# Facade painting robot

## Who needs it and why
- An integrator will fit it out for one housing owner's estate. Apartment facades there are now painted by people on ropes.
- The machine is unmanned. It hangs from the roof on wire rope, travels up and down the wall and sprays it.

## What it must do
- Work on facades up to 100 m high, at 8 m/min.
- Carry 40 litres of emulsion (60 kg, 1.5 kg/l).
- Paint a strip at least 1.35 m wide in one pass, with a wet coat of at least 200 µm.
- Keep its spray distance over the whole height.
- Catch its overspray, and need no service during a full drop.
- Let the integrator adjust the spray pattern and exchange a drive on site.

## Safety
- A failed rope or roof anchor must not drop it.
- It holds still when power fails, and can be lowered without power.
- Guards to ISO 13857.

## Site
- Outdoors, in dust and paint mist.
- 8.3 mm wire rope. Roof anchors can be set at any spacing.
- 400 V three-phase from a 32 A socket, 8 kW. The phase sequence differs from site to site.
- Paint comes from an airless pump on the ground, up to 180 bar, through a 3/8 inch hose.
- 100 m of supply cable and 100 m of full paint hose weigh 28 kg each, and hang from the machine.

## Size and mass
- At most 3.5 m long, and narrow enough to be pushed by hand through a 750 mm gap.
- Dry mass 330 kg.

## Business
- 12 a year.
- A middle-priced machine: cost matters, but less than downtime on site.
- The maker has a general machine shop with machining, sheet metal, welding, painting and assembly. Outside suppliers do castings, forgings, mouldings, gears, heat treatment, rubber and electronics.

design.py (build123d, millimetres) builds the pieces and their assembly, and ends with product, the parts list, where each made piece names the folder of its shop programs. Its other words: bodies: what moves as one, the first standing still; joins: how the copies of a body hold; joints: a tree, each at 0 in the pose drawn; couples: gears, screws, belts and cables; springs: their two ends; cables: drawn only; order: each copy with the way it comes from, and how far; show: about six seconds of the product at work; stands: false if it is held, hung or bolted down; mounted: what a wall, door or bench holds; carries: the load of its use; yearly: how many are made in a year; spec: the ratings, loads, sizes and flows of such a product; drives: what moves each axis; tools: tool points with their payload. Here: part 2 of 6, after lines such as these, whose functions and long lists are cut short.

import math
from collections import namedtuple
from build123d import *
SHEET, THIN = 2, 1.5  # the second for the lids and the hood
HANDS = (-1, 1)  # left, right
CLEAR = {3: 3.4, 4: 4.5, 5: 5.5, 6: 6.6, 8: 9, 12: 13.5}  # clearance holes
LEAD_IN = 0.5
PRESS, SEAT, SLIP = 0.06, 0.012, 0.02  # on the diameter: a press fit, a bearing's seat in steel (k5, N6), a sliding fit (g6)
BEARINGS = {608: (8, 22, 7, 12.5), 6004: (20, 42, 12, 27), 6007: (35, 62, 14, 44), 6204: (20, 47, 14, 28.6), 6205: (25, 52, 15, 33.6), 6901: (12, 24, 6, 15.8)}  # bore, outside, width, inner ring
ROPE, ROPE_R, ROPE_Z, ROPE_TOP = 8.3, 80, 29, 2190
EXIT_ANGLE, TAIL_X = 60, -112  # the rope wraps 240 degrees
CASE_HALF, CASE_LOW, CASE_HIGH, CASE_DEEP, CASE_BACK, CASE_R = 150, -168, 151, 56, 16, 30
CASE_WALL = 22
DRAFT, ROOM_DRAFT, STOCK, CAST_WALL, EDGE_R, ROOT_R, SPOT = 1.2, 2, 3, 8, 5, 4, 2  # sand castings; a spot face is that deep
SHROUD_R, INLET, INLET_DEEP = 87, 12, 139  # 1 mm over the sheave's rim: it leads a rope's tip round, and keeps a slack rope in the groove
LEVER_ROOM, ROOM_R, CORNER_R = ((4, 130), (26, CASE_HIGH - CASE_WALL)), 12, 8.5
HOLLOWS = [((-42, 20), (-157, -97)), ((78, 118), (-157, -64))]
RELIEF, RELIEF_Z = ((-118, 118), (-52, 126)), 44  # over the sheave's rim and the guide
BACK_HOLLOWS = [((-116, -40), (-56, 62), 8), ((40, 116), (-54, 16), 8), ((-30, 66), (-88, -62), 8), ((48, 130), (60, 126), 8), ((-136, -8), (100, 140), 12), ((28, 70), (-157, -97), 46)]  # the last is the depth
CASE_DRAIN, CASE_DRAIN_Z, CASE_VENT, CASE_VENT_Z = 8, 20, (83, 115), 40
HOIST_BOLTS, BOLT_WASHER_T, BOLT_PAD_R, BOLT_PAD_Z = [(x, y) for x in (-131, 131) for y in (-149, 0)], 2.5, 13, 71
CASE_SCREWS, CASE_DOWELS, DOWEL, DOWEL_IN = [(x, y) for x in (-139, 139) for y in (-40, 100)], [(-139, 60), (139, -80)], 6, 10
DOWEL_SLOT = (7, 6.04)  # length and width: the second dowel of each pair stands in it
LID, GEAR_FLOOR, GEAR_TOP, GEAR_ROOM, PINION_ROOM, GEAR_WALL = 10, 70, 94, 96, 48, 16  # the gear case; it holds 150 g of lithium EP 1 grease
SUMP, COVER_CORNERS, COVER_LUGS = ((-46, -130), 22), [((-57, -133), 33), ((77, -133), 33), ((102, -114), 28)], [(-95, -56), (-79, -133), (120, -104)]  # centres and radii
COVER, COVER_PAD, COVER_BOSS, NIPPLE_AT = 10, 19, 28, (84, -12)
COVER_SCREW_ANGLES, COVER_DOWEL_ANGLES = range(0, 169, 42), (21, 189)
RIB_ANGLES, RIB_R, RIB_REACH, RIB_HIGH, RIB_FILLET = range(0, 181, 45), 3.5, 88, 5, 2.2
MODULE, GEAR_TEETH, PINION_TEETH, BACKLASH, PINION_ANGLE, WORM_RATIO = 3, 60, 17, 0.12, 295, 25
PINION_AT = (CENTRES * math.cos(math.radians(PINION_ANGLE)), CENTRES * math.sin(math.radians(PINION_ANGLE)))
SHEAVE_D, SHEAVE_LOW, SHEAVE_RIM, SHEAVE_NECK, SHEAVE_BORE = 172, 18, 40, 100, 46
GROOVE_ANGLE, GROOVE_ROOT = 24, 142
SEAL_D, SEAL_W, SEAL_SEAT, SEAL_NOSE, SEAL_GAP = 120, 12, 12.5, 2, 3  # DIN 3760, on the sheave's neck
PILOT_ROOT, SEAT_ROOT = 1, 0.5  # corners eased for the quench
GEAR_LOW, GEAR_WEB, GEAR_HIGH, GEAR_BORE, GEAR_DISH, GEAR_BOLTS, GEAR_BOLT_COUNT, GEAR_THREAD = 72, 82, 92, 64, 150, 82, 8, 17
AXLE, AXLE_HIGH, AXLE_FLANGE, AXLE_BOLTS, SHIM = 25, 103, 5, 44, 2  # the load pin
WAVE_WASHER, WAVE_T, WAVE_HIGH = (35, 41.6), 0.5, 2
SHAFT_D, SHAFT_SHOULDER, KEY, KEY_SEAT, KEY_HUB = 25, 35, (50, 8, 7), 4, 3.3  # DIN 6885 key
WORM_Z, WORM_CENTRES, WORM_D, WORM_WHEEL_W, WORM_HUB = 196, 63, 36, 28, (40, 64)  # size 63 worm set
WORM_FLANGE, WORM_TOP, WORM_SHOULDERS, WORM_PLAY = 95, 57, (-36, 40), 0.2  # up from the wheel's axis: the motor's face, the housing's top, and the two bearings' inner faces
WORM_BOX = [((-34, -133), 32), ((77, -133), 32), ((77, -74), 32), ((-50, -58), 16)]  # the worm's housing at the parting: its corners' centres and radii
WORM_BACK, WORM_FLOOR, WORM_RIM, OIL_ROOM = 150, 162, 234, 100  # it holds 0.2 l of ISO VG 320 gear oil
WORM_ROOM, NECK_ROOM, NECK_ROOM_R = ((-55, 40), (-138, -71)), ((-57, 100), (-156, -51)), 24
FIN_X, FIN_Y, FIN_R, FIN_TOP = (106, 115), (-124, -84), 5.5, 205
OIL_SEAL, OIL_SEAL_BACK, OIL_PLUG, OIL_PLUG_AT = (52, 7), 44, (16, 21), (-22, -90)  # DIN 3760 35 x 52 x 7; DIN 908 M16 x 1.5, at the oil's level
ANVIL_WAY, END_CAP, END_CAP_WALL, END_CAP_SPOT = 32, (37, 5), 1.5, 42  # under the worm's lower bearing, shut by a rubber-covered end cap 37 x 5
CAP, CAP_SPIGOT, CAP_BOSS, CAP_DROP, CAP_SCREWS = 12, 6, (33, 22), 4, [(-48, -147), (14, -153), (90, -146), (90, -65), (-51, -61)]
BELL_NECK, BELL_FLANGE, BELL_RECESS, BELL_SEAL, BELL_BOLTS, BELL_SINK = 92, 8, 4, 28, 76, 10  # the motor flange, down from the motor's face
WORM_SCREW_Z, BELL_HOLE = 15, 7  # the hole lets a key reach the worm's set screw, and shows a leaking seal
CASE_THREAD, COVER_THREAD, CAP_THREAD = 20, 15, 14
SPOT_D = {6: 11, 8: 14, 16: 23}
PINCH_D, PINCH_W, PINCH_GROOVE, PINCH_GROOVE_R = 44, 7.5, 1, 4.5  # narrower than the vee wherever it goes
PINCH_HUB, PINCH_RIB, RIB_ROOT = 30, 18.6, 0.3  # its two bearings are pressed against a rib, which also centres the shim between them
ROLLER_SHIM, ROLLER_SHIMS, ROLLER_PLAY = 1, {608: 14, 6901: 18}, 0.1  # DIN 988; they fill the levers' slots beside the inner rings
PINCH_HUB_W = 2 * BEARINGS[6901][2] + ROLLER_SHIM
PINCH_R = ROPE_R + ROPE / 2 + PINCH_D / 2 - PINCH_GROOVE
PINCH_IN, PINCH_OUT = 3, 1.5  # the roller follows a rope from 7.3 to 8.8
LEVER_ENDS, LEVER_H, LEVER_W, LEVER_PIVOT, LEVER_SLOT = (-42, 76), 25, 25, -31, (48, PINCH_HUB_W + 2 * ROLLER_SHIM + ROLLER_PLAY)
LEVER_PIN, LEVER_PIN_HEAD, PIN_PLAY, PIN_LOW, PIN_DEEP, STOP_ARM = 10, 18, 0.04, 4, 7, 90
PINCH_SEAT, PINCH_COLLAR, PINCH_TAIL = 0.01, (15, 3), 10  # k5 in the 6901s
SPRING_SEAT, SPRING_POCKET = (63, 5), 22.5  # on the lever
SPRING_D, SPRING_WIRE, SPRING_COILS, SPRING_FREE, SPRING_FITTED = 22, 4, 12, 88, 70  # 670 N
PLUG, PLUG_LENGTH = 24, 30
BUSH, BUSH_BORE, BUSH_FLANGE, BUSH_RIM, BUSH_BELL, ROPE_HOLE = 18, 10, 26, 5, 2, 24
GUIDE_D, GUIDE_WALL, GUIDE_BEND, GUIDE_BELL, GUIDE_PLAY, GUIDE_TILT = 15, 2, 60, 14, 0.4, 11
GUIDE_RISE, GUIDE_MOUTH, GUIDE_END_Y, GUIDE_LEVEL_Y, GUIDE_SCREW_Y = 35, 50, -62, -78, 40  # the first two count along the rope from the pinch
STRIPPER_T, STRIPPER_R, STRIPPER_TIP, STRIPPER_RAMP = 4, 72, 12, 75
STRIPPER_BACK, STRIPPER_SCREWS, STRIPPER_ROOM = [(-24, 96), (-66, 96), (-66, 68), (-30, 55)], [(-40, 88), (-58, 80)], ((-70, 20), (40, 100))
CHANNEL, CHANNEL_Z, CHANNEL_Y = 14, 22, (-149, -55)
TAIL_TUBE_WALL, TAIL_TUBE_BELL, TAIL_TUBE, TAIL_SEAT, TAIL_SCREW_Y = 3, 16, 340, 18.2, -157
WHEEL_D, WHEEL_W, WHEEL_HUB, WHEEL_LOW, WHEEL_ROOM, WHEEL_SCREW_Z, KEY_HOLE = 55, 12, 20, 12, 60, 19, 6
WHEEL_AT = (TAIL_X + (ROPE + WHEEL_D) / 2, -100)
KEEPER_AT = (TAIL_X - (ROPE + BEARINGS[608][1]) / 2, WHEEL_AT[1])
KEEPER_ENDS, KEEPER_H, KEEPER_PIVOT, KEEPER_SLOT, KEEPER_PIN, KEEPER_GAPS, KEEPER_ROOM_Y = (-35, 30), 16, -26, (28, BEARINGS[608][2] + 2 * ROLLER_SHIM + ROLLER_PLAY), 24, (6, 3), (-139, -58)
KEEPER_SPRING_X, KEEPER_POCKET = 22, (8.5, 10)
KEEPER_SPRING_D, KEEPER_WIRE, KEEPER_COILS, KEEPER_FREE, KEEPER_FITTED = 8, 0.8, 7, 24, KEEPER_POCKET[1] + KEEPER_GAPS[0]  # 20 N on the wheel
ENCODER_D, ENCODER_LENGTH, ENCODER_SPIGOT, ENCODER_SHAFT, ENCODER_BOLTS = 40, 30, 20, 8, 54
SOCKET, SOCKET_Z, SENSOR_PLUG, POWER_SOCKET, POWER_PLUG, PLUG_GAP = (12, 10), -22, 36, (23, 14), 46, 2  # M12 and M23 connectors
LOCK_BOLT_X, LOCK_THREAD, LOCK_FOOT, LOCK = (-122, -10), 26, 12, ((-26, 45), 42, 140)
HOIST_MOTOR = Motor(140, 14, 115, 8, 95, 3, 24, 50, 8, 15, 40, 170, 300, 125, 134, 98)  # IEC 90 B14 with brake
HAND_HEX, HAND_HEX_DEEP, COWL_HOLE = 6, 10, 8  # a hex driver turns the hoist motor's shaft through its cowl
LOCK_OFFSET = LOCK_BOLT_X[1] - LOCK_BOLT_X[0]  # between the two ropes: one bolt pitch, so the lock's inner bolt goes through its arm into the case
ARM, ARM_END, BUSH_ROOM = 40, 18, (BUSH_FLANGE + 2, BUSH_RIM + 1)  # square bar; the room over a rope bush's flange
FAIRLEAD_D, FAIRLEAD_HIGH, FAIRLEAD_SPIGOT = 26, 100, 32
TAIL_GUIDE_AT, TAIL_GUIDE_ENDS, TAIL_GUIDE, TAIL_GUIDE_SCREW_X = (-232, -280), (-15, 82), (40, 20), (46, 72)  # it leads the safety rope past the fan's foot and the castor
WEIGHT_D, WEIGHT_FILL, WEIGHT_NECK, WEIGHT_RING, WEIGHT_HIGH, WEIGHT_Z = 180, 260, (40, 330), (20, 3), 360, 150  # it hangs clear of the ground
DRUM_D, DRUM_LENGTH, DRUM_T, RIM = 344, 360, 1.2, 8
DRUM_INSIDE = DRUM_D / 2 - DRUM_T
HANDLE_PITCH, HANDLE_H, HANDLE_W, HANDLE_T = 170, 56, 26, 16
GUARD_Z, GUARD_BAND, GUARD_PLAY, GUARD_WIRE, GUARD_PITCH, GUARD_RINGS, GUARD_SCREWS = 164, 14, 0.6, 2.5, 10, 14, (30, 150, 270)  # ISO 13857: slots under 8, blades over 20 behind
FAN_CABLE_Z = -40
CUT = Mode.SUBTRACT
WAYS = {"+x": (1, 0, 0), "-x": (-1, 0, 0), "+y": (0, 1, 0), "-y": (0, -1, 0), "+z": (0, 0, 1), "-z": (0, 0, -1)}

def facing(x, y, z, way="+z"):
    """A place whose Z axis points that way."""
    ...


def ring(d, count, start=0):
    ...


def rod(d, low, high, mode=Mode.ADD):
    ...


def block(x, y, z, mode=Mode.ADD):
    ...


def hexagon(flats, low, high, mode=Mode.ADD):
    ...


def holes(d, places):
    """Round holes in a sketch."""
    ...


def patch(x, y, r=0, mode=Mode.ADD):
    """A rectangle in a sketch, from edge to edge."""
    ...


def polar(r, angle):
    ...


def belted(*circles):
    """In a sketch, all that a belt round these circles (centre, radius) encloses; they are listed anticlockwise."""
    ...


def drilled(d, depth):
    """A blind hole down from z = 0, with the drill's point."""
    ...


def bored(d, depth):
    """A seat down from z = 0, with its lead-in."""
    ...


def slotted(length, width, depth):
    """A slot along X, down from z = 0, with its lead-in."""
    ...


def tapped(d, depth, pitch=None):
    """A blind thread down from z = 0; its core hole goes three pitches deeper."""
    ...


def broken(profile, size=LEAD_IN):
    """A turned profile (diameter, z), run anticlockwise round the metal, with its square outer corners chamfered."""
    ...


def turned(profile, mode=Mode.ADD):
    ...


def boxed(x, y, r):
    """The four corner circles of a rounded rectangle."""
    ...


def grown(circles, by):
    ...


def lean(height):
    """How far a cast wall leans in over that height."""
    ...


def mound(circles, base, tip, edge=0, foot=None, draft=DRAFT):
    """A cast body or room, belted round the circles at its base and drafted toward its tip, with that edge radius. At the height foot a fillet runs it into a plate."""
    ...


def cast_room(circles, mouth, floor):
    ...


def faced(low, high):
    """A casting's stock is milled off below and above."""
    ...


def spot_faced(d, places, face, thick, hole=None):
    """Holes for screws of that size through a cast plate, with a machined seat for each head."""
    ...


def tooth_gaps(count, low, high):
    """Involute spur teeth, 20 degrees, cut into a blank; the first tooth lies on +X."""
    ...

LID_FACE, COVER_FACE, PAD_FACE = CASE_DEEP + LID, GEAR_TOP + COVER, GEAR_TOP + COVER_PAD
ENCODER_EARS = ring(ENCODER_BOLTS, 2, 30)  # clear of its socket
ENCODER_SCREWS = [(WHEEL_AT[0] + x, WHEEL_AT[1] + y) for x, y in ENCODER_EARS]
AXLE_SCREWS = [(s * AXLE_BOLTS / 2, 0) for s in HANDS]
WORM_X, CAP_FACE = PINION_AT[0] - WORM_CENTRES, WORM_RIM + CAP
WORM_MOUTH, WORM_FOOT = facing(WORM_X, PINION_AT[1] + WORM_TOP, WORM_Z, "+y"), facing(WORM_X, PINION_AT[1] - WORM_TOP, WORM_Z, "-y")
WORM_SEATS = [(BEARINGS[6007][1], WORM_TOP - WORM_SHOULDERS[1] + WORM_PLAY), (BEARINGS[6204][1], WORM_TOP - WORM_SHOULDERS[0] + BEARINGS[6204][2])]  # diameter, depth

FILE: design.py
SEAT_RELIEF = BEARINGS[6204][1] - 7  # a seat's floor touches the outer ring only
COVER_SCREWS = [*[polar(GEAR_ROOM + GEAR_WALL / 2, a) for a in COVER_SCREW_ANGLES], *COVER_LUGS]
COVER_DOWELS = [polar(GEAR_ROOM + GEAR_WALL / 2, a) for a in COVER_DOWEL_ANGLES]
COVER_OUTLINE = [((0, 0), GEAR_ROOM + GEAR_WALL), *COVER_CORNERS]
GEAR_ROOMS = [((0, 0), GEAR_ROOM), SUMP, (PINION_AT, PINION_ROOM)]
CAP_OUTLINE = [((x, y - CAP_DROP * (y > PINION_AT[1])), r) for (x, y), r in grown(WORM_BOX, -lean(WORM_RIM - GEAR_TOP))]  # its top stays under the motor flange
ROPE_IN, ROPE_OUT = facing(-ROPE_R, CASE_HIGH, ROPE_Z, "+y"), facing(TAIL_X, CASE_LOW, ROPE_Z, "-y")
CASE_DRAINS = [(CASE_DRAIN, -CASE_LOW - SHROUD_R + 2, facing(0, CASE_LOW, CASE_DRAIN_Z, "-y")),
               (KEY_HOLE, WHEEL_AT[1] - CASE_LOW - WHEEL_ROOM / 2 + 2, facing(WHEEL_AT[0], CASE_LOW, WHEEL_SCREW_Z, "-y"))]  # the second also lets a key reach the wheel's screw
AXLE_DEEP = AXLE_HIGH + 1 - GEAR_TOP


def plan(place):
    return tuple(place.position)[:2]


def on_exit(along, out):
    """A point so far along the rope from the pinch, and so far out from the sheave's axis."""
    return plan(Rot(Z=EXIT_ANGLE - 90) * Pos(-along, out))


LEVER_PLACE, KEEPER_PLACE = Pos(*on_exit(0, PINCH_R), ROPE_Z) * Rot(Z=EXIT_ANGLE - 90), Pos(*KEEPER_AT, ROPE_Z) * Rot(Z=-90)
LEVER_SWING = [round(math.degrees(travel / LEVER_PIVOT), 2) for travel in (PINCH_IN, -PINCH_OUT)]
KEEPER_SWING = round(math.degrees(KEEPER_GAPS[1] / (KEEPER_ENDS[1] - KEEPER_PIVOT)), 2)
LEVER_PINS = [plan(LEVER_PLACE * Pos(LEVER_PIVOT, 0)), plan(KEEPER_PLACE * Pos(KEEPER_PIVOT, 0))]
STOP_PIN_AT = plan(LEVER_PLACE * Pos(LEVER_PIVOT, 0) * Rot(Z=LEVER_SWING[0]) * Pos(STOP_ARM, -(LEVER_H + LEVER_PIN) / 2))  # the lever rests on it when no rope is in
SPRING_X, SPRING_FOOT = plan(LEVER_PLACE * Pos(*SPRING_SEAT))
SPRING_PLACE = facing(SPRING_X, SPRING_FOOT, ROPE_Z, "+y")
KEEPER_ROOM = (KEEPER_AT[0] - KEEPER_H / 2 - KEEPER_GAPS[0], KEEPER_AT[0] + KEEPER_H / 2 + KEEPER_GAPS[1]), KEEPER_ROOM_Y
CHANNEL_ROOM = (TAIL_X - CHANNEL / 2, TAIL_X + CHANNEL / 2), CHANNEL_Y, CHANNEL / 2 - 0.5
VENT_ROOM = CASE_VENT, (CASE_LOW - CORNER_R, HOLLOWS[1][1][0] + 2 * CORNER_R)

# The guide lies in a tilted plane that meets the groove's plane near each of its ends, so its bend passes 4 mm outboard of the load rope.
GUIDE_HINGE = Vector(on_exit(GUIDE_RISE, ROPE_R)) - Vector(TAIL_X, GUIDE_LEVEL_Y)
GUIDE_TURN = math.degrees(math.atan2(GUIDE_HINGE.Y, GUIDE_HINGE.X))
GUIDE_PLACE = Pos(TAIL_X, GUIDE_LEVEL_Y, ROPE_Z) * Rot(Z=GUIDE_TURN) * Rot(X=GUIDE_TILT)


def on_guide(x, y):
    """The point of the guide's plane that lies over this one."""
    along, across = plan(Rot(Z=-GUIDE_TURN) * Pos(x - TAIL_X, y - GUIDE_LEVEL_Y))
    return Vector(along, across / math.cos(math.radians(GUIDE_TILT)))


def guide_path(mouth=GUIDE_MOUTH):
    """Along the sheave's tangent, round the bend, and down the line of the tail."""
    corner = (ROPE_R - TAIL_X * math.cos(math.radians(EXIT_ANGLE))) / math.sin(math.radians(EXIT_ANGLE))
    with BuildLine() as path:
        FilletPolyline(on_guide(*on_exit(mouth, ROPE_R)), on_guide(TAIL_X, corner), on_guide(TAIL_X, GUIDE_END_Y), radius=GUIDE_BEND)
    return path.wire()


def guide_slot():
    with BuildSketch() as slot:
        SlotArc(guide_path(GUIDE_MOUTH - GUIDE_D / 2), GUIDE_D + GUIDE_PLAY)
    return slot.sketch


GUIDE_CREST = guide_path().edges().filter_by(GeomType.CIRCLE)[0].arc_center + Vector(0, GUIDE_BEND)
GUIDE_CLAMPS = [(GUIDE_PLACE * Pos(p)).position for p in (GUIDE_CREST, on_guide(TAIL_X, GUIDE_SCREW_Y))]
GUIDE_SCREWS, TAIL_SCREW = [(p.X, p.Y) for p in GUIDE_CLAMPS], (TAIL_X, TAIL_SCREW_Y)
GUIDE_SLOPES = 0, math.tan(math.radians(GUIDE_TILT)) * math.cos(math.radians(GUIDE_TURN))
CLAMP_TIPS = [*[(p.X, p.Y, p.Z + GUIDE_D / 2 * math.hypot(1, slope) + 2.4 * slope) for p, slope in zip(GUIDE_CLAMPS, GUIDE_SLOPES)], (*TAIL_SCREW, ROPE_Z + BUSH / 2)]
STRIPPER_Z = ROPE_Z - STRIPPER_T / 2


def dowel_slot(dowels, face):
    """The second dowel's place on a joint face that looks down, with X toward the first."""
    first, second = (Vector(*p, face) for p in dowels)
    return Location(Plane(second, first - second, WAYS["-z"]))


def dowel_seats(dowels, face, thick):
    """A reamed hole locates the plate, and a slot that points at it keeps it from turning."""
    with Locations(facing(*dowels[0], face, "-z")):
        bored(DOWEL, thick)
    with Locations(dowel_slot(dowels, face)):
        slotted(*DOWEL_SLOT, thick)


def hoist_case_core():
    return [cast_room(boxed(*room, ROOM_R), CASE_DEEP + STOCK, floor) for room, floor in (*[(room, CAST_WALL) for room in HOLLOWS], (RELIEF, RELIEF_Z))]


def hoist_case_casting():
    with BuildPart() as casting:
        add(mound(boxed((-CASE_HALF, CASE_HALF), (CASE_LOW, CASE_HIGH + STOCK), CASE_R), CASE_DEEP + STOCK, -STOCK))
        for x, y, depth in BACK_HOLLOWS:
            add(cast_room(boxed(x, y, ROOM_R), -STOCK, depth), mode=CUT)
    return casting.part


def make_hoist_case():
    """The rope's side of the hoist: a tip fed in at the top is led round the sheave and out at the bottom."""
    with BuildPart() as case:
        add(hoist_case_casting())
        add(hoist_case_core(), mode=CUT)
        faced(0, CASE_DEEP)
        block((-CASE_HALF, CASE_HALF), (CASE_HIGH, CASE_HIGH + 2 * STOCK), (0, CASE_DEEP), CUT)  # the seat of the lock's arm and the plug's nut
        with Locations(*HOIST_BOLTS):
            rod(CLEAR[12], 0, CASE_DEEP, CUT)
        with BuildSketch(Plane.XY.offset(CASE_BACK)):
            Circle(SHROUD_R)
            patch(*LEVER_ROOM, ROOM_R)
            with Locations(WHEEL_AT):
                Circle(WHEEL_ROOM / 2)
            patch(*KEEPER_ROOM, CORNER_R)
        with BuildSketch(Plane.XY.offset(STRIPPER_Z)):
            patch(*STRIPPER_ROOM, CORNER_R)
        with BuildSketch(Plane.XY.offset(CHANNEL_Z)):
            patch(*CHANNEL_ROOM)
        with BuildSketch(Plane.XY.offset(CASE_VENT_Z)):
            patch(*VENT_ROOM, CORNER_R)
        extrude(amount=CASE_DEEP, mode=CUT)
        extrude(GUIDE_PLACE * Pos(0, 0, -GUIDE_D / 2) * guide_slot(), CASE_DEEP, dir=Plane(GUIDE_PLACE).z_dir, mode=CUT)
        for d, place in ((AXLE, (0, 0)), *[(LEVER_PIN, p) for p in (*LEVER_PINS, STOP_PIN_AT)]):
            with Locations((*place, CASE_BACK)):
                bored(d, CASE_BACK)
        with Locations(WHEEL_AT):
            rod(ENCODER_SPIGOT + 0.2, 0, CASE_BACK, CUT)
            rod(WHEEL_HUB + 8, WHEEL_LOW - 2, CASE_BACK, CUT)
        with Locations(*STRIPPER_SCREWS, *AXLE_SCREWS):
            rod(6, 0, STRIPPER_Z, CUT)  # M6
        with Locations(*ENCODER_SCREWS):
            rod(4, 0, CASE_BACK, CUT)  # M4
        with Locations(TAIL_SCREW):
            rod(6, ROPE_Z, CASE_DEEP, CUT)  # M6
        with Locations(*[(x, y, CASE_DEEP) for x, y in CASE_SCREWS]):
            tapped(8, CASE_THREAD)
        with Locations(*[(x, y, CASE_DEEP) for x, y in CASE_DOWELS]):
            drilled(DOWEL, DOWEL_IN + 2)
        for d, depth, place in ((BUSH, ROPE_HOLE, ROPE_IN), (INLET, INLET_DEEP, ROPE_IN), (TAIL_SEAT, ROPE_HOLE, ROPE_OUT), *CASE_DRAINS):
            with Locations(place):
                drilled(d, depth)
        with Locations(facing(SPRING_X, CASE_HIGH, ROPE_Z, "+y")):
            rod(PLUG, -CASE_WALL - ROOM_R, 0, CUT)  # M24 x 1.5
        with Locations(*[facing(x, CASE_HIGH, ROPE_Z, "+y") for x in LOCK_BOLT_X]):
            tapped(12, LOCK_THREAD)
    return case.part


def gear_case_casting():
    parting, outline = CASE_DEEP - STOCK, boxed((-CASE_HALF, CASE_HALF), (CASE_LOW, CASE_HIGH), CASE_R)
    with BuildPart() as casting:
        add(mound(outline, parting, LID_FACE, EDGE_R))
        add(mound(grown(COVER_OUTLINE, lean(GEAR_TOP - CASE_DEEP)), parting, GEAR_TOP + STOCK, foot=LID_FACE))
        for place in HOIST_BOLTS:
            add(mound([(place, BOLT_PAD_R)], parting, BOLT_PAD_Z + STOCK, foot=LID_FACE))
        add(mound(outline, parting, GEAR_TOP + 2 * STOCK), mode=Mode.INTERSECT)
    return casting.part

def make_gear_case():
    """It closes the rope's side, and keeps the spur stage in its grease; the joint faces and the dowels' slots get liquid gasket."""
    with BuildPart() as case:
        add(gear_case_casting())
        faced(CASE_DEEP, GEAR_TOP)
        with Locations(*HOIST_BOLTS):
            rod(2 * BOLT_PAD_R + 1, BOLT_PAD_Z, GEAR_TOP, CUT)
        for d, places in ((CLEAR[12], HOIST_BOLTS), (CLEAR[6], [TAIL_SCREW]), (6, GUIDE_SCREWS)):  # the last is M6
            with Locations(*places):
                rod(d, CASE_DEEP, BOLT_PAD_Z, CUT)
        spot_faced(8, CASE_SCREWS, LID_FACE, LID)
        with BuildSketch(Plane.XY.offset(GEAR_FLOOR)):
            belted(*GEAR_ROOMS)
        extrude(amount=GEAR_TOP, mode=CUT)
        rod(SHEAVE_NECK + 2 * SEAL_GAP, CASE_DEEP, GEAR_FLOOR, CUT)
        for d, depth, place in ((SEAL_D, SEAL_SEAT, (0, 0)), (BEARINGS[6004][1], GEAR_FLOOR - CASE_DEEP, PINION_AT)):
            with Locations((*place, GEAR_FLOOR)):
                bored(d, depth)
        with Locations(*[facing(x, y, CASE_DEEP, "-z") for x, y in LEVER_PINS]):
            bored(LEVER_PIN, PIN_DEEP)
        dowel_seats(CASE_DOWELS, CASE_DEEP, LID)
        with Locations(*[(x, y, GEAR_TOP) for x, y in COVER_SCREWS]):
            tapped(6, COVER_THREAD)
        with Locations(*[(x, y, GEAR_TOP) for x, y in COVER_DOWELS]):
            drilled(DOWEL, DOWEL_IN + 2)
    return case.part


def hoist_cover_core():
    return [cast_room(boxed(*NECK_ROOM, NECK_ROOM_R), GEAR_TOP - STOCK, WORM_BACK)]


def hoist_cover_casting():
    parting = GEAR_TOP - STOCK
    with BuildPart() as casting:
        add(mound(COVER_OUTLINE, parting, COVER_FACE, EDGE_R))
        add(mound(WORM_BOX, parting, WORM_RIM + STOCK, foot=COVER_FACE))
        add(mound(COVER_OUTLINE, parting, WORM_RIM + 2 * STOCK), mode=Mode.INTERSECT)
        add(mound([((0, 0), COVER_BOSS)], parting, PAD_FACE, ROOT_R - 1, COVER_FACE))  # over the load pin
        rib = mound([((COVER_BOSS / 2, 0), RIB_R), ((RIB_REACH, 0), RIB_R)], parting, COVER_FACE + RIB_HIGH, RIB_R - 1)
        add([rib.rotate(Axis.Z, angle) for angle in RIB_ANGLES])
        fillet(casting.edges(Select.NEW).filter_by_position(Axis.Z, GEAR_TOP, WORM_RIM), RIB_FILLET)
        add([mound([((x, y), FIN_R) for x in FIN_X], parting, FIN_TOP, RIB_R - 1) for y in FIN_Y])
        fillet(casting.edges(Select.NEW).filter_by_position(Axis.Z, GEAR_TOP, WORM_RIM), RIB_FILLET)
        add(cast_room(boxed(*WORM_ROOM, ROOM_R), WORM_RIM + STOCK, WORM_FLOOR + 2), mode=CUT)
    return casting.part


def make_hoist_cover():
    """One casting closes the spur stage, carries the load pin's end, and houses the worm and its wheel."""
    (upper, upper_deep), (lower, lower_deep) = WORM_SEATS
    top = WORM_MOUTH.position.Y
    with BuildPart() as cover:
        add(hoist_cover_casting())
        add(hoist_cover_core(), mode=CUT)
        faced(GEAR_TOP, WORM_RIM)
        block((-CASE_HALF, CASE_HALF), (top, 0), (WORM_Z - BELL_NECK / 2 - ROOT_R, WORM_RIM), CUT)  # the motor flange's seat
        spot_faced(6, COVER_SCREWS, COVER_FACE, COVER)
        spot_faced(6, [NIPPLE_AT], COVER_FACE, COVER, 6)  # M6
        with Locations(facing(0, 0, GEAR_TOP, "-z")):
            bored(AXLE, AXLE_DEEP)
        dowel_seats(COVER_DOWELS, GEAR_TOP, COVER)
        with Locations((*PINION_AT, WORM_RIM)):
            bored(OIL_ROOM, WORM_RIM - WORM_FLOOR)
        with Locations((*PINION_AT, WORM_FLOOR)):
            bored(*OIL_SEAL)
            rod(OIL_SEAL_BACK, WORM_BACK - WORM_FLOOR, 0, CUT)
        with Locations(WORM_MOUTH):
            bored(upper, upper_deep)
            rod(lower, -lower_deep, 0, CUT)
            rod(SEAT_RELIEF, -lower_deep - 1, 0, CUT)
        with Locations(WORM_FOOT):
            rod(END_CAP_SPOT, 0, SPOT, CUT)
            bored(*END_CAP)
            rod(ANVIL_WAY, lower_deep - 2 * WORM_TOP, 0, CUT)
        with Locations(*[WORM_MOUTH * Pos(*p) for p in ring(BELL_BOLTS, 4, 45)], *[Pos(*p, WORM_RIM) for p in CAP_SCREWS]):
            tapped(6, CAP_THREAD)
    return cover.part


def worm_cap_casting():
    parting, (boss, high) = WORM_RIM - STOCK, CAP_BOSS
    with BuildPart() as casting:
        add(mound(CAP_OUTLINE, parting, CAP_FACE, CAST_WALL))
        add(mound([(PINION_AT, boss)], parting, WORM_RIM + high, EDGE_R, CAP_FACE))
    return casting.part


def make_worm_cap():
    """It closes the oil room on liquid gasket; its spigot centres the pinion shaft's outer bearing."""
    _, seat, wide, _ = BEARINGS[6204]
    spigot, nose = OIL_ROOM - PIN_PLAY, WORM_RIM - CAP_SPIGOT
    with BuildPart() as cap:
        add(worm_cap_casting())
        faced(WORM_RIM, 2 * WORM_RIM)
        with Locations(PINION_AT):
            turned([(0, nose), (spigot - 2 * LEAD_IN, nose), (spigot, nose + LEAD_IN), (spigot, WORM_RIM), (0, WORM_RIM)])
        with Locations(facing(*PINION_AT, nose, "-z")):
            bored(seat, wide)
            rod(SEAT_RELIEF, -wide - 1, 0, CUT)
        spot_faced(6, CAP_SCREWS, CAP_FACE, CAP)
        spot_faced(OIL_PLUG[0], [OIL_PLUG_AT], CAP_FACE, CAP, OIL_PLUG[0])  # M16 x 1.5
    return cap.part


BELL_HIGH, BELL_NOSE = WORM_FLANGE - WORM_TOP, WORM_FLANGE - WORM_SHOULDERS[1] - BEARINGS[6007][2] - WORM_PLAY
WORM_SCREW = facing(0, 0, WORM_SCREW_Z, "-y")
BELL_PROFILE = broken([(recess := HOIST_MOTOR.spigot + SLIP, 0), (HOIST_MOTOR.flange, 0), (HOIST_MOTOR.flange, BELL_FLANGE), (BELL_NECK + 4, BELL_FLANGE), (BELL_NECK, BELL_FLANGE + 2),
                       (BELL_NECK, BELL_HIGH), (nose := BEARINGS[6007][1] - PIN_PLAY, BELL_HIGH), (nose, BELL_NOSE), (bore := BEARINGS[6007][1] - 6, BELL_NOSE), (bore, BELL_SEAL + 3),
                       (OIL_SEAL_BACK, BELL_SEAL + 3), (OIL_SEAL_BACK, BELL_SEAL), (OIL_SEAL[0], BELL_SEAL), (OIL_SEAL[0], lip := BELL_SEAL - OIL_SEAL[1] - 1), (bore, lip), (bore, BELL_RECESS),
                       (recess, BELL_RECESS)])


def make_motor_flange():
    """IEC 90 B14. It holds the worm's seal, and its nose keeps the upper bearing down."""
    with BuildPart() as flange:
        turned(BELL_PROFILE)
        with Locations(*ring(HOIST_MOTOR.bolts, 4, 45)):
            rod(CLEAR[8], 0, BELL_FLANGE, CUT)
        with Locations(*ring(BELL_BOLTS, 4, 45)):
            rod(CLEAR[6], 0, BELL_HIGH, CUT)
            rod(SPOT_D[6], 0, BELL_SINK, CUT)
        with Locations(WORM_SCREW):
            rod(BELL_HOLE, 0, BELL_NECK, CUT)
    return flange.part


def groove_half(d):
    """Half the width of the vee at that diameter; the rope touches both flanks."""
    flank = math.radians(GROOVE_ANGLE / 2)
    return round((d / 2 - ROPE_R + ROPE / 2 / math.sin(flank)) * math.tan(flank), 2)


def sheave_profile(stock=0.0):
    """Stock is what stays on the seats for grinding."""
    seat, wide, pilot = BEARINGS[6205][1] - SEAT - 2 * stock, BEARINGS[6205][2], GEAR_BORE - SLIP + 2 * stock
    neck = SHEAVE_NECK + 2 * stock
    return broken([(seat, SHEAVE_LOW), (SHEAVE_D, SHEAVE_LOW),
                   (SHEAVE_D, ROPE_Z - groove_half(SHEAVE_D)), (GROOVE_ROOT, ROPE_Z - groove_half(GROOVE_ROOT)),
                   (GROOVE_ROOT, ROPE_Z + groove_half(GROOVE_ROOT)), (SHEAVE_D, ROPE_Z + groove_half(SHEAVE_D)),
                   (SHEAVE_D, SHEAVE_RIM), (neck + 4, SHEAVE_RIM), (neck, SHEAVE_RIM + 2), (neck, GEAR_LOW - SEAL_NOSE), (neck - SEAL_NOSE, GEAR_LOW),
                   (pilot + 2 * PILOT_ROOT, GEAR_LOW), (pilot, GEAR_LOW + PILOT_ROOT), (pilot, GEAR_HIGH), (seat, GEAR_HIGH),
                   (seat, GEAR_HIGH - wide + SEAT_ROOT), (seat - 2 * SEAT_ROOT, GEAR_HIGH - wide), (SHEAVE_BORE, GEAR_HIGH - wide),
                   (SHEAVE_BORE, SHEAVE_LOW + wide), (seat - 2 * SEAT_ROOT, SHEAVE_LOW + wide), (seat, SHEAVE_LOW + wide - SEAT_ROOT)])


def make_sheave():
    with BuildPart() as sheave:
        turned(sheave_profile())
        with Locations(*[(x, y, GEAR_LOW) for x, y in ring(GEAR_BOLTS, GEAR_BOLT_COUNT)]):
            tapped(8, GEAR_THREAD)
    return sheave.part


def gear_profile(stock=0.0):
    """Stock is what stays in the bore for grinding."""
    tip, bore = MODULE * (GEAR_TEETH + 2), GEAR_BORE - 2 * stock
    return broken([(bore + 3 * PILOT_ROOT, GEAR_LOW), (tip, GEAR_LOW), (tip, GEAR_HIGH), (GEAR_DISH, GEAR_HIGH), (GEAR_DISH, GEAR_WEB + 2), (GEAR_DISH - 4, GEAR_WEB),
                   (bore, GEAR_WEB), (bore, GEAR_LOW + 1.5 * PILOT_ROOT)])


def make_sheave_gear():
    with BuildPart() as gear:
        turned(gear_profile())
        with Locations(*ring(GEAR_BOLTS, GEAR_BOLT_COUNT)):
            rod(CLEAR[8], GEAR_LOW, GEAR_WEB, CUT)
        tooth_gaps(GEAR_TEETH, GEAR_LOW, GEAR_HIGH)
    return gear.part


SHAFT_LOW, PINION_LOW, PINION_HIGH = CASE_DEEP + WAVE_HIGH, GEAR_LOW - 0.5, GEAR_HIGH + 0.5
SEAT_START, SEAT_END = (WORM_Z + s * WORM_HUB[1] / 2 for s in HANDS)  # of the worm wheel
SHAFT_TOP = SEAT_END + BEARINGS[6204][2]


def pinion_profile(stock=0.0):
    """Stock is what stays on the seats and the seal's track for grinding. Both bearings are pressed on, and slide in their housings."""
    journal, track, seat = (d + 2 * stock for d in (BEARINGS[6004][0] + SEAT, SHAFT_SHOULDER, SHAFT_D - SLIP))
    blank = MODULE * (PINION_TEETH + 2)
    return broken([(0, SHAFT_LOW), (journal, SHAFT_LOW), (journal, GEAR_FLOOR), (SHAFT_D, GEAR_FLOOR), (SHAFT_D, PINION_LOW), (blank, PINION_LOW), (blank, PINION_HIGH),
                   (track, PINION_HIGH), (track, SEAT_START), (seat, SEAT_START), (seat, SEAT_END), (journal, SEAT_END), (journal, SHAFT_TOP), (0, SHAFT_TOP)])


def make_pinion_shaft():
    with BuildPart() as shaft:
        turned(pinion_profile())
        tooth_gaps(PINION_TEETH, PINION_LOW, PINION_HIGH)
        with BuildSketch(Plane.YZ.offset(SHAFT_D / 2 - KEY_SEAT)):
            with Locations((0, WORM_Z)):
                SlotOverall(*KEY[:2], rotation=90)
        extrude(amount=KEY[2], mode=CUT)
    return shaft.part


LEVER_PIN_PROFILE = broken([(0, PIN_LOW), (pin := LEVER_PIN - PIN_PLAY, PIN_LOW), (pin, shoulder := ROPE_Z + LEVER_W / 2 + 0.2), (LEVER_PIN_HEAD, shoulder),
                            (LEVER_PIN_HEAD, CASE_DEEP), (pin, CASE_DEEP), (pin, reach := CASE_DEEP + PIN_DEEP - 1), (0, reach)])
PINCH_PIN_PROFILE = broken([(0, LEAD_IN - LEVER_W / 2), (pin := BEARINGS[6901][0] + PINCH_SEAT, LEAD_IN - LEVER_W / 2), (pin, LEVER_W / 2), (PINCH_COLLAR[0], LEVER_W / 2),
                            (PINCH_COLLAR[0], shoulder := LEVER_W / 2 + PINCH_COLLAR[1]), (PINCH_TAIL, shoulder), (PINCH_TAIL, reach := CASE_DEEP - ROPE_Z - 1),
                            (0, reach)])  # captive: its collar lies on the lever, and its tail under the gear case
BUSH_PROFILE = broken([(BUSH_BORE + 2 * BUSH_BELL, -CASE_WALL), (BUSH + PRESS, -CASE_WALL), (BUSH + PRESS, 0), (BUSH_FLANGE, 0), (BUSH_FLANGE, BUSH_RIM), (BUSH, BUSH_RIM),
                       (BUSH_BORE, -BUSH_BELL), (BUSH_BORE, BUSH_BELL - CASE_WALL)])
WHEEL_PROFILE = broken([(ENCODER_SHAFT, WHEEL_LOW), (WHEEL_HUB, WHEEL_LOW), (WHEEL_HUB, ROPE_Z - WHEEL_W / 2), (WHEEL_D, ROPE_Z - WHEEL_W / 2),
                        (WHEEL_D, ROPE_Z + WHEEL_W / 2), (ENCODER_SHAFT, ROPE_Z + WHEEL_W / 2)])
TAIL_TUBE_PROFILE = [(TAIL_TUBE_BELL, 0), (BUSH, 0), (BUSH, TAIL_TUBE), (TAIL_TUBE_BELL, TAIL_TUBE),
                     (bore := BUSH - 2 * TAIL_TUBE_WALL, TAIL_TUBE - (TAIL_TUBE_BELL - bore) / 2), (bore, (TAIL_TUBE_BELL - bore) / 2)]
AXLE_SOCKET, ENCODER_SOCKET, SWITCH_SOCKET = facing(0, -15, SOCKET_Z, "-y"), facing(ENCODER_D / 2, 0, SOCKET_Z, "+x"), facing(38, -13, 30, "+x")


def socket(place, size=SOCKET):
    """The threaded shell of a connector."""
    with Locations(place):
        rod(size[0], -4, size[1])


def connector_plug(size, length):
    d, deep = size
    with BuildPart() as plug:
        turned([(d, 0), (d + 3, 0), (d + 3, 14), (d + 1, 15), (d + 1, length - 10), (0.6 * d + 1, length), (0, length), (0, deep - PLUG_GAP), (d, deep - PLUG_GAP)])
    return plug.part


def make_sheave_axle():
    """A load pin: it weighs what hangs on the rope."""
    with BuildPart() as axle:
        turned(broken([(0, -30), (30, -30), (30, 0), (AXLE - SLIP, 0), (AXLE - SLIP, AXLE_HIGH), (0, AXLE_HIGH)], 1))
        with BuildSketch():
            SlotOverall(AXLE_BOLTS + 18, 32)
            holes(CLEAR[6], AXLE_SCREWS)
        extrude(amount=-AXLE_FLANGE)
        socket(AXLE_SOCKET)
    return axle.part


def pinch_roller_profile(stock=0.0):
    """Stock is what stays in the seats for grinding."""
    seat, rib = BEARINGS[6901][1] - SEAT - 2 * stock, ROLLER_SHIM / 2
    half = [(PINCH_D, PINCH_W / 2), (PINCH_HUB + 2 * SEAT_ROOT, PINCH_W / 2), (PINCH_HUB, PINCH_W / 2 + SEAT_ROOT), (PINCH_HUB, PINCH_HUB_W / 2), (seat, PINCH_HUB_W / 2),
            (seat, rib + RIB_ROOT), (seat - 2 * RIB_ROOT, rib), (PINCH_RIB, rib)]
    return broken([*[(d, -z) for d, z in half[::-1]], *half], 0.3)


def make_pinch_roller():
    """Hardened, and grooved for the rope; its hub stays outside the sheave's rim."""
    with BuildPart() as roller:
        turned(pinch_roller_profile())
        Torus(PINCH_D / 2 - PINCH_GROOVE + PINCH_GROOVE_R, PINCH_GROOVE_R, mode=CUT)
    return roller.part


def make_pinch_pin():
    with BuildPart() as pin:
        turned(PINCH_PIN_PROFILE)
    return pin.part


def make_lever_pin():
    """The pivots of the pressure lever and the keeper; their collars hold them captive."""
    with BuildPart() as pin:
        turned(LEVER_PIN_PROFILE)
    return pin.part


def make_rope_bush():
    with BuildPart() as bush:
        turned(BUSH_PROFILE)
    return bush.part


def make_measuring_wheel():
    with BuildPart() as wheel:
        turned(WHEEL_PROFILE)
        with Locations(facing(0, 0, WHEEL_SCREW_Z, "+x")):
            rod(4, 0, WHEEL_HUB, CUT)  # M4, bears on the encoder shaft's flat
    return wheel.part


def roller_lever(ends, high, pivot, pin, slot):
    """A bar with a pivot, and a slot for a roller on a pin at its origin."""
    block(ends, (-high / 2, high / 2), (-LEVER_W / 2, LEVER_W / 2))
    for d, x in ((LEVER_PIN, pivot), (pin, 0)):
        with Locations((x, 0, LEVER_W / 2)):
            bored(d, LEVER_W)
    with BuildSketch(Plane.XZ, mode=Mode.PRIVATE) as outline:
        SlotOverall(*slot)
    extrude(outline.sketch, high, both=True, mode=CUT)


SPRING_ON_LEVER = LEVER_PLACE.inverse() * SPRING_PLACE
KEEPER_SEAT = facing(KEEPER_SPRING_X, KEEPER_POCKET[1] - KEEPER_H / 2, 0, "-y")


def make_pressure_lever():
    with BuildPart() as lever:
        roller_lever(LEVER_ENDS, LEVER_H, LEVER_PIVOT, BEARINGS[6901][0], LEVER_SLOT)
        with Locations(SPRING_ON_LEVER):
            rod(SPRING_POCKET, 0, LEVER_H, CUT)
    return lever.part


def make_keeper():
    """Its roller holds the tail on the measuring wheel, whatever hangs on it."""
    with BuildPart() as keeper:
        roller_lever(KEEPER_ENDS, KEEPER_H, KEEPER_PIVOT, BEARINGS[608][0], KEEPER_SLOT)
        with Locations(KEEPER_SEAT):
            rod(KEEPER_POCKET[0], 0, KEEPER_H, CUT)
    return keeper.part


def make_keeper_spring():
    return sleeve(KEEPER_SPRING_D - 2 * KEEPER_WIRE, KEEPER_SPRING_D, KEEPER_FITTED)


def make_lever_spring():
    with BuildPart() as spring:
        rod(SPRING_D, 0, SPRING_FITTED)
        rod(SPRING_D - 2 * SPRING_WIRE, 0, SPRING_FITTED, CUT)
    return spring.part


def guide_mouths():
    path = guide_path()
    return [Location(Plane(path @ end, z_dir=(path % end) * (2 * end - 1))) for end in (0, 1)]


def make_rope_guide():
    """A hardened tube that takes the tail from the stripper, over the load rope and down to the measuring wheel."""
    path, bore = guide_path(), GUIDE_D - 2 * GUIDE_WALL
    with BuildPart() as guide:
        with BuildSketch(Plane(path @ 0, z_dir=path % 0)):
            Circle(GUIDE_D / 2)
            Circle(bore / 2, mode=CUT)
        sweep(path=path)
        with Locations(*guide_mouths()):
            turned([(0, -GUIDE_BELL / 2), (GUIDE_BELL, 0), (0, 0)], CUT)
    return guide.part


def make_rope_stripper():
    """Its finger reaches under the rope in the vee, and lifts a tip into the guide."""
    step, under_guide = GUIDE_MOUTH - 3, ROPE_R - GUIDE_D / 2 - 1.5
    with BuildPart() as stripper:
        with BuildSketch() as outline:
            Polygon(on_exit(STRIPPER_TIP, STRIPPER_R - 6), on_exit(STRIPPER_TIP, STRIPPER_R + 1), on_exit(step, STRIPPER_RAMP), on_exit(step, under_guide), *STRIPPER_BACK, align=None)
            Circle(STRIPPER_R, mode=CUT)
            fillet(outline.vertices().group_by(Axis.X)[0], 6)
            holes(CLEAR[6], STRIPPER_SCREWS)
        extrude(amount=STRIPPER_T)
    return stripper.part


def make_tail_tube():
    """It takes the running tail down past the fan and its lead."""
    with BuildPart() as pipe:
        turned(TAIL_TUBE_PROFILE)
    return pipe.part


def lip_seal(shaft, outside, wide):  # DIN 3760 A
    r, rim = shaft / 2, (outside - shaft) / 2
    case = [(0.93, 0), (1, 0.1), (1, 0.9), (0.93, 1), (0.76, 1), (0.72, 0.95), (0.72, 0.28)]
    lip = [(0.3, 0.28), (0.25, 0.42), (0.3, 0.56), (0.3, 0.76), (0.36, 0.8), (0.36, 0.88), (0.3, 0.95), (0.23, 0.95), (0, 0.72), (0.205, 0.28), (0.22, 0)]
    with BuildPart() as seal:
        turned([*[(2 * (r + a * rim), b * wide) for a, b in case], *[(2 * (r + a * wide), b * wide) for a, b in lip]])
        with Locations((0, 0, 0.66 * wide)):
            Torus(r + 0.34 * wide, 0.07 * wide)  # garter spring
    return seal.part


def make_oil_plug():  # DIN 908
    with BuildPart() as plug:
        turned(broken([(0, -12), (OIL_PLUG[0], -12), (OIL_PLUG[0], 0), (OIL_PLUG[1], 0), (OIL_PLUG[1], 3), (0, 3)]))
        hexagon(8, -4.5, 3, CUT)
    return plug.part


def make_end_cap():
    """A steel cup in rubber, open toward the oil; its closed face is z = 0."""
    (d, high), wall = END_CAP, END_CAP_WALL
    with BuildPart() as cap:
        turned(broken([(0, -wall), (d - 2 * wall, -wall), (d - 2 * wall, -high), (d, -high), (d, 0), (0, 0)], wall / 5))
    return cap.part


def make_wave_washer():
    wave = (WAVE_HIGH - WAVE_T) / 2
    rims = [Edge.make_spline([(*polar(d / 2, a), wave + wave * math.cos(math.radians(3 * a))) for a in range(0, 360, 10)], periodic=True) for d in WAVE_WASHER]
    with BuildPart() as washer:
        extrude(Face.make_surface_from_curves(*rims), amount=WAVE_T, dir=(0, 0, 1))
    return washer.part


def make_grease_nipple():  # DIN 71412 A
    with BuildPart() as nipple:
        turned([(2.5, -5.5), (6, -5.5), (6, 3), (4.9, 4.4), (4.9, 5.8), (6.5, 6.8), (6.5, 7.9), (3.2, 10.5), (0, 10.5), (0, 3), (2.5, 3)])
        hexagon(7, 0, 3)
    return nipple.part


def make_worm_wheel():
    hub, rim, (low, high) = WORM_HUB[0], 2 * WORM_CENTRES - WORM_D - 0.4, (WORM_Z + s * WORM_WHEEL_W / 2 for s in HANDS)
    with BuildPart() as wheel:
        turned(broken([(SHAFT_D, SEAT_START), (hub, SEAT_START), (hub, low), (rim, low), (rim, high), (hub, high), (hub, SEAT_END - 2), (BEARINGS[6204][3], SEAT_END), (SHAFT_D, SEAT_END)]))
        block((0, SHAFT_D / 2 + KEY_HUB), (-KEY[1] / 2, KEY[1] / 2), (SEAT_START, SEAT_END), CUT)
    return wheel.part


def make_worm():
    """Down from the motor's flange, with a hollow end for the motor's shaft. The load thrusts it on its lower bearing, and the wheel toward the cap."""
    m, (low, high) = HOIST_MOTOR, (WORM_FLANGE - y for y in WORM_SHOULDERS)
    quill, journal, tip = BEARINGS[6007][0] + SEAT, BEARINGS[6204][0] + SEAT, low + BEARINGS[6204][2]
    with BuildPart() as worm:
        turned(broken([(0, BELL_RECESS), (quill, BELL_RECESS), (quill, high), (quill + 6, high), (quill + 6, high + 4), (WORM_D, high + 4), (WORM_D, low - 6),
                       (journal + 6, low - 6), (journal + 6, low), (journal, low), (journal, tip), (0, tip)]))
        rod(m.shaft, 0, m.shaft_length + 2, CUT)
        block((-m.key / 2, m.key / 2), (0, m.key_top + 0.3), (0, m.shaft_length), CUT)
        with Locations(WORM_SCREW):
            rod(6, 0, quill, CUT)  # M6
    return worm.part


def motor_housing(m):
    """Flange on z = 0, shaft toward +Z, terminal box toward +Y."""
    front, back = -0.19 * m.body - m.flange_t, m.cowl - m.length - 10
    with BuildPart() as housing:
        with BuildSketch(Plane.XY.offset(front)):
            Circle(m.body * 0.44)
            with PolarLocations(m.body * 0.45, 24):
                Rectangle(m.body * 0.09, 3)
        extrude(amount=back - front)
        rod(m.body * 0.96, front - 12, front)
        rod(m.body, back, back + 10)
        rod(m.flange - 10, front, 0)
        rod(m.flange, -m.flange_t, 0)
        rod(m.spigot, 0, m.spigot_h)
        rod(m.shaft + 24, -1, m.spigot_h, CUT)
        with Locations((0, 0, box_z(m))):
            block((-m.box / 2, m.box / 2), (m.body * 0.4, m.box_top - 8), (-m.box / 2, m.box / 2))
            block((-m.box / 2 - 2, m.box / 2 + 2), (m.box_top - 8, m.box_top), (-m.box / 2 - 2, m.box / 2 + 2))
        if m is HOIST_MOTOR:
            socket(MOTOR_SOCKET, POWER_SOCKET)
            with Locations(Pos(-2 * MOTOR_SOCKET.position.X, 0) * MOTOR_SOCKET):  # spare gland
                hexagon(26, 0, 7)
                rod(22, 7, 22)
        with Locations(*ring(m.bolts, 4, 45)):
            rod(m.thread, -m.flange_t - 4, 0, CUT)
        rod(m.body * 0.5 + 1, back + 20, front - 10, CUT)  # stator bore
        rod(m.shaft + 3.2, back, m.spigot_h, CUT)
    return housing.part


def box_z(m):
    return -0.19 * m.body - m.flange_t - 0.62 * m.box


MOTOR_SOCKET = Pos(22, HOIST_MOTOR.box_top - 26, box_z(HOIST_MOTOR) + HOIST_MOTOR.box / 2)


def motor_rotor(m):
    front, back = -0.19 * m.body - m.flange_t, m.cowl - m.length - 10
    with BuildPart() as rotor:
        rod(m.shaft, 0, m.shaft_length)
        chamfer(rotor.edges().group_by(Axis.Z)[-1], 1)
        rod(m.shaft + 3, 15 - m.length, 0)  # IEC 60072: the shoulder lies in the flange's face
        rod(m.body * 0.5, back + 20.2, front - 10.2)  # cage
        block((-m.key / 2, m.key / 2), (0, m.key_top), (m.shaft_length - 4 - m.key_length, m.shaft_length - 4))
        with Locations((0, 0, 28 - m.length)), PolarLocations(m.body * 0.22, 7):
            Box(m.body * 0.38, 3, 22)  # cooling fan
        if m is HOIST_MOTOR:
            rod(100, back - 9.2, back - 0.2)  # brake disc
            hexagon(HAND_HEX, 15 - m.length, 15 - m.length + HAND_HEX_DEEP, CUT)
        else:
            rod(5, m.shaft_length - 14, m.shaft_length, CUT)
    return rotor.part


def motor_cowl(m):
    with BuildPart() as cowl:
        rod(m.body + 4, -m.length, m.cowl - m.length)
        fillet(cowl.edges().group_by(Axis.Z)[0], 9)
        if m is HOIST_MOTOR:
            rod(m.body + 8, 10 - m.length, 24 - m.length)  # beads
            rod(m.body + 8, m.cowl - m.length - 8, m.cowl - m.length)
        with BuildPart(mode=CUT) as room:
            rod(m.body, 2 - m.length, m.cowl - m.length)
            fillet(room.edges().group_by(Axis.Z)[0], 7)
        with BuildSketch(Plane.XY.offset(-m.length)):
            for k in (0.4, 0.32, 0.24):
                Circle(m.body * k + 3.5)
                Circle(m.body * k - 3.5, mode=CUT)
            with PolarLocations(0, 2, angular_range=180):
                Rectangle(m.body, 7, mode=CUT)
        extrude(amount=2, mode=CUT)  # air grille
        if m is HOIST_MOTOR:
            block((-6, 6), (0, m.body), (m.cowl - m.length - 50, m.cowl - m.length - 26), CUT)  # for the release lever
            rod(COWL_HOLE, -m.length, 2 - m.length, CUT)
    return cowl.part


def make_hoist_motor():
    return motor_housing(HOIST_MOTOR)


def make_hoist_rotor():
    return motor_rotor(HOIST_MOTOR)

def make_hoist_cowl():
    return motor_cowl(HOIST_MOTOR)


def make_hoist_brake():
    """Springs apply it; the lever releases it for lowering by hand. The worm sticks at rest, so a spin of the shaft starts it; a centrifugal brake then limits the speed."""
    back = HOIST_MOTOR.cowl - HOIST_MOTOR.length - 10
    with BuildPart() as brake:
        rod(128, back - 48, back - 9.4)
        with Locations(*ring(112, 3, 30)):
            rod(10, back - 10, back)
        rod(HOIST_MOTOR.shaft + 8, back - 48, back, CUT)
        block((-4, 4), (60, 106), (back - 32, back - 24))
        with Locations((0, 102)):
            rod(8, back - 70, back - 28)
            rod(14, back - 110, back - 70)
    return brake.part


def make_encoder():
    with BuildPart() as encoder:
        with BuildSketch():
            for ear in ENCODER_EARS:
                belted(((0, 0), ENCODER_D / 2), (ear, 7))
            holes(CLEAR[4], ENCODER_EARS)
        extrude(amount=-3)
        rod(ENCODER_D, -ENCODER_LENGTH, 0)
        rod(ENCODER_SPIGOT, 0, 8)
        socket(ENCODER_SOCKET)
        rod(ENCODER_SHAFT + 0.1, -20, 8, CUT)
    return encoder.part


def make_encoder_shaft():
    with BuildPart() as shaft:
        rod(ENCODER_SHAFT, -19.9, ROPE_Z + 4)
        block((3.5, 5), (-4, 4), (WHEEL_LOW + 2, ROPE_Z + 4), CUT)
    return shaft.part


ARM_BOLTS, ARM_SEATS = [(x + ROPE_R, 0) for x in LOCK_BOLT_X], [(0, 0), (-LOCK_OFFSET, 0)]
ARM_THREAD = (ARM_BOLTS[0][0] - LOCK_OFFSET, 0)
ARM_ENDS = (ARM_THREAD[0] - ARM_END, ARM_BOLTS[1][0] + ARM_END)
FAIRLEAD_PROFILE = broken([(INLET, -FAIRLEAD_SPIGOT), (BUSH + PRESS, -FAIRLEAD_SPIGOT), (BUSH + PRESS, 0), (FAIRLEAD_D, 0), (FAIRLEAD_D, FAIRLEAD_HIGH), (BUSH, FAIRLEAD_HIGH),
                           (BUSH, FAIRLEAD_HIGH - ROPE_HOLE), (INLET, FAIRLEAD_HIGH - ROPE_HOLE)])
TAIL_GUIDE_BACK = ROPE_Z - SHEET
TAIL_GUIDE_SCREWS = [facing(x, TAIL_GUIDE_BACK - TAIL_GUIDE[0], 0, "-y") for x in TAIL_GUIDE_SCREW_X]


def make_lock_arm():
    """About the working rope. It lies on the hoist case, and carries the lock out past the case's side."""
    with BuildPart() as arm:
        block(ARM_ENDS, (-ARM / 2, ARM / 2), (0, ARM))
        with Locations(*ARM_BOLTS):
            rod(CLEAR[12], 0, ARM, CUT)
        with Locations((*ARM_THREAD, ARM)):
            tapped(12, LOCK_THREAD)
        with Locations(*[(*p, ARM) for p in ARM_SEATS]):
            bored(BUSH, ARM)
        rod(BUSH_ROOM[0], 0, BUSH_ROOM[1], CUT)
    return arm.part


def make_fairlead():
    """Its bush takes the working rope high above the centre of mass, which keeps the body upright."""
    with BuildPart() as post:
        turned(FAIRLEAD_PROFILE)
    return post.part


def make_tail_guide():
    """About the safety rope. Its bush holds the rope off the end panel and the fan."""
    deep, high = TAIL_GUIDE
    with BuildPart() as guide:
        block(TAIL_GUIDE_ENDS, (TAIL_GUIDE_BACK - deep, TAIL_GUIDE_BACK), (-high / 2, high / 2))
        with Locations((0, 0, high / 2)):
            bored(BUSH, high)
        with Locations(*TAIL_GUIDE_SCREWS):
            rod(CLEAR[6], -deep, 0, CUT)
    return guide.part


def make_tail_weight():
    """A ballast bag, clipped to the safety rope by its ring. Filled on site, it keeps the rope taut so that the lock slides."""
    with BuildPart() as weight:
        turned([(0, 0), (WEIGHT_D, 0), (WEIGHT_D, WEIGHT_FILL), WEIGHT_NECK, (0, WEIGHT_NECK[1])])
        fillet(weight.edges().filter_by(GeomType.CIRCLE).group_by(SortBy.RADIUS)[-1], WEIGHT_D / 6)
        with Locations(facing(0, 0, WEIGHT_HIGH - WEIGHT_RING[0], "+y")):
            Torus(*WEIGHT_RING)
    return weight.part


def make_safety_lock():
    """About the safety rope; its jaws close on overspeed or a tilt of 3 degrees."""
    wide, deep, high = LOCK
    with BuildPart() as lock:
        block((LOCK_BOLT_X[0] + ROPE_R - 14, LOCK_BOLT_X[1] + ROPE_R + 14), (-deep / 2, deep / 2), (0, LOCK_FOOT))
        with BuildSketch(Plane.XZ):
            patch(wide, (0, high), 10)
        extrude(amount=deep / 2, both=True)
        with Locations(facing(18, 0, 80, "-y")):
            rod(44, 0, deep / 2 + 8)  # flyweight cover
        with Locations(*[(x + ROPE_R, 0) for x in LOCK_BOLT_X]):
            rod(CLEAR[12], 0, LOCK_FOOT, CUT)
        rod(BUSH_BORE + 1, 0, high, CUT)
        rod(BUSH_ROOM[0], 0, BUSH_ROOM[1], CUT)
        block((-18, 34), (-13, 13), (30, high - 24), CUT)  # jaw room
        with Locations((16, 0), (32, 0)):
            rod(4, high - 12, high, CUT)
    return lock.part


def make_limit_switch():
    with BuildPart() as switch:
        block((10, 38), (-20, 20), (0, 4))
        block((10, 38), (-20, -6), (0, 50))
        socket(SWITCH_SOCKET)
        with Locations(facing(24, -20, 40, "-y") * Rot(Z=120)):  # the striker on the rope opens one contact, and 20 mm further the other
            rod(12, 0, 6)
            block((0, 60), (-4, 4), (2, 5))
            with Locations((60, 0)):
                rod(16, 4, 11)
        with Locations((16, 0), (32, 0)):
            rod(CLEAR[4], 0, 4, CUT)
    return switch.part


def make_spring_plug():
    """It sets the pinch, also for a worn rope; its nut locks it."""
    with BuildPart() as plug:
        rod(PLUG, 0, PLUG_LENGTH)
        hexagon(12, PLUG_LENGTH - 15, PLUG_LENGTH, CUT)
    return plug.part


def make_rope_eye():
    """Swaged end with thimble, hung from the roof rig."""
    with BuildPart() as eye:
        rod(22, 0, 90)
        with Locations(facing(0, 0, 112, "+y")):
            Torus(24, 7)
    return eye.part


def make_safety_rope_eye():
    """The same end on an anchor of its own, with the striker of the top limit switch."""
    with BuildPart() as eye:
        add(make_rope_eye())
        rod(80, 0, 6)
    return eye.part


# ---------------------------------------------------------------- Thrust fan

HANDLE_SEATS = [facing(DRUM_D / 2, 0, s * HANDLE_PITCH / 2, "+x") for s in HANDS]
GUARD_SEATS = [Rot(Z=a) * facing(DRUM_D / 2, 0, 0, "+x") for a in GUARD_SCREWS]
FAN_CABLE_SEAT = facing(-DRUM_D / 2, 0, FAN_CABLE_Z, "-x")
SEAM_ANGLE = 200  # the weld lies toward the body
DRUM_HOLES = [(CLEAR[6], 0, s * HANDLE_PITCH / 2) for s in HANDS] + [(CLEAR[5], a, s * GUARD_Z) for a in GUARD_SCREWS for s in HANDS] + [(16, 180, FAN_CABLE_Z)]


def make_fan_drum():
    with BuildPart() as drum:
        rod(DRUM_D, -DRUM_LENGTH / 2, DRUM_LENGTH / 2)
        rod(2 * DRUM_INSIDE, -DRUM_LENGTH / 2, DRUM_LENGTH / 2, CUT)
        for d, angle, z in DRUM_HOLES:
            with Locations(Rot(Z=angle) * facing(DRUM_D / 2, 0, z, "+x")):
                Hole(d / 2, 4 * DRUM_T)
    return drum.part


def make_fan_rim():
    with BuildPart() as rim:
        Torus((DRUM_D + RIM) / 2, RIM / 2)
    return rim.part
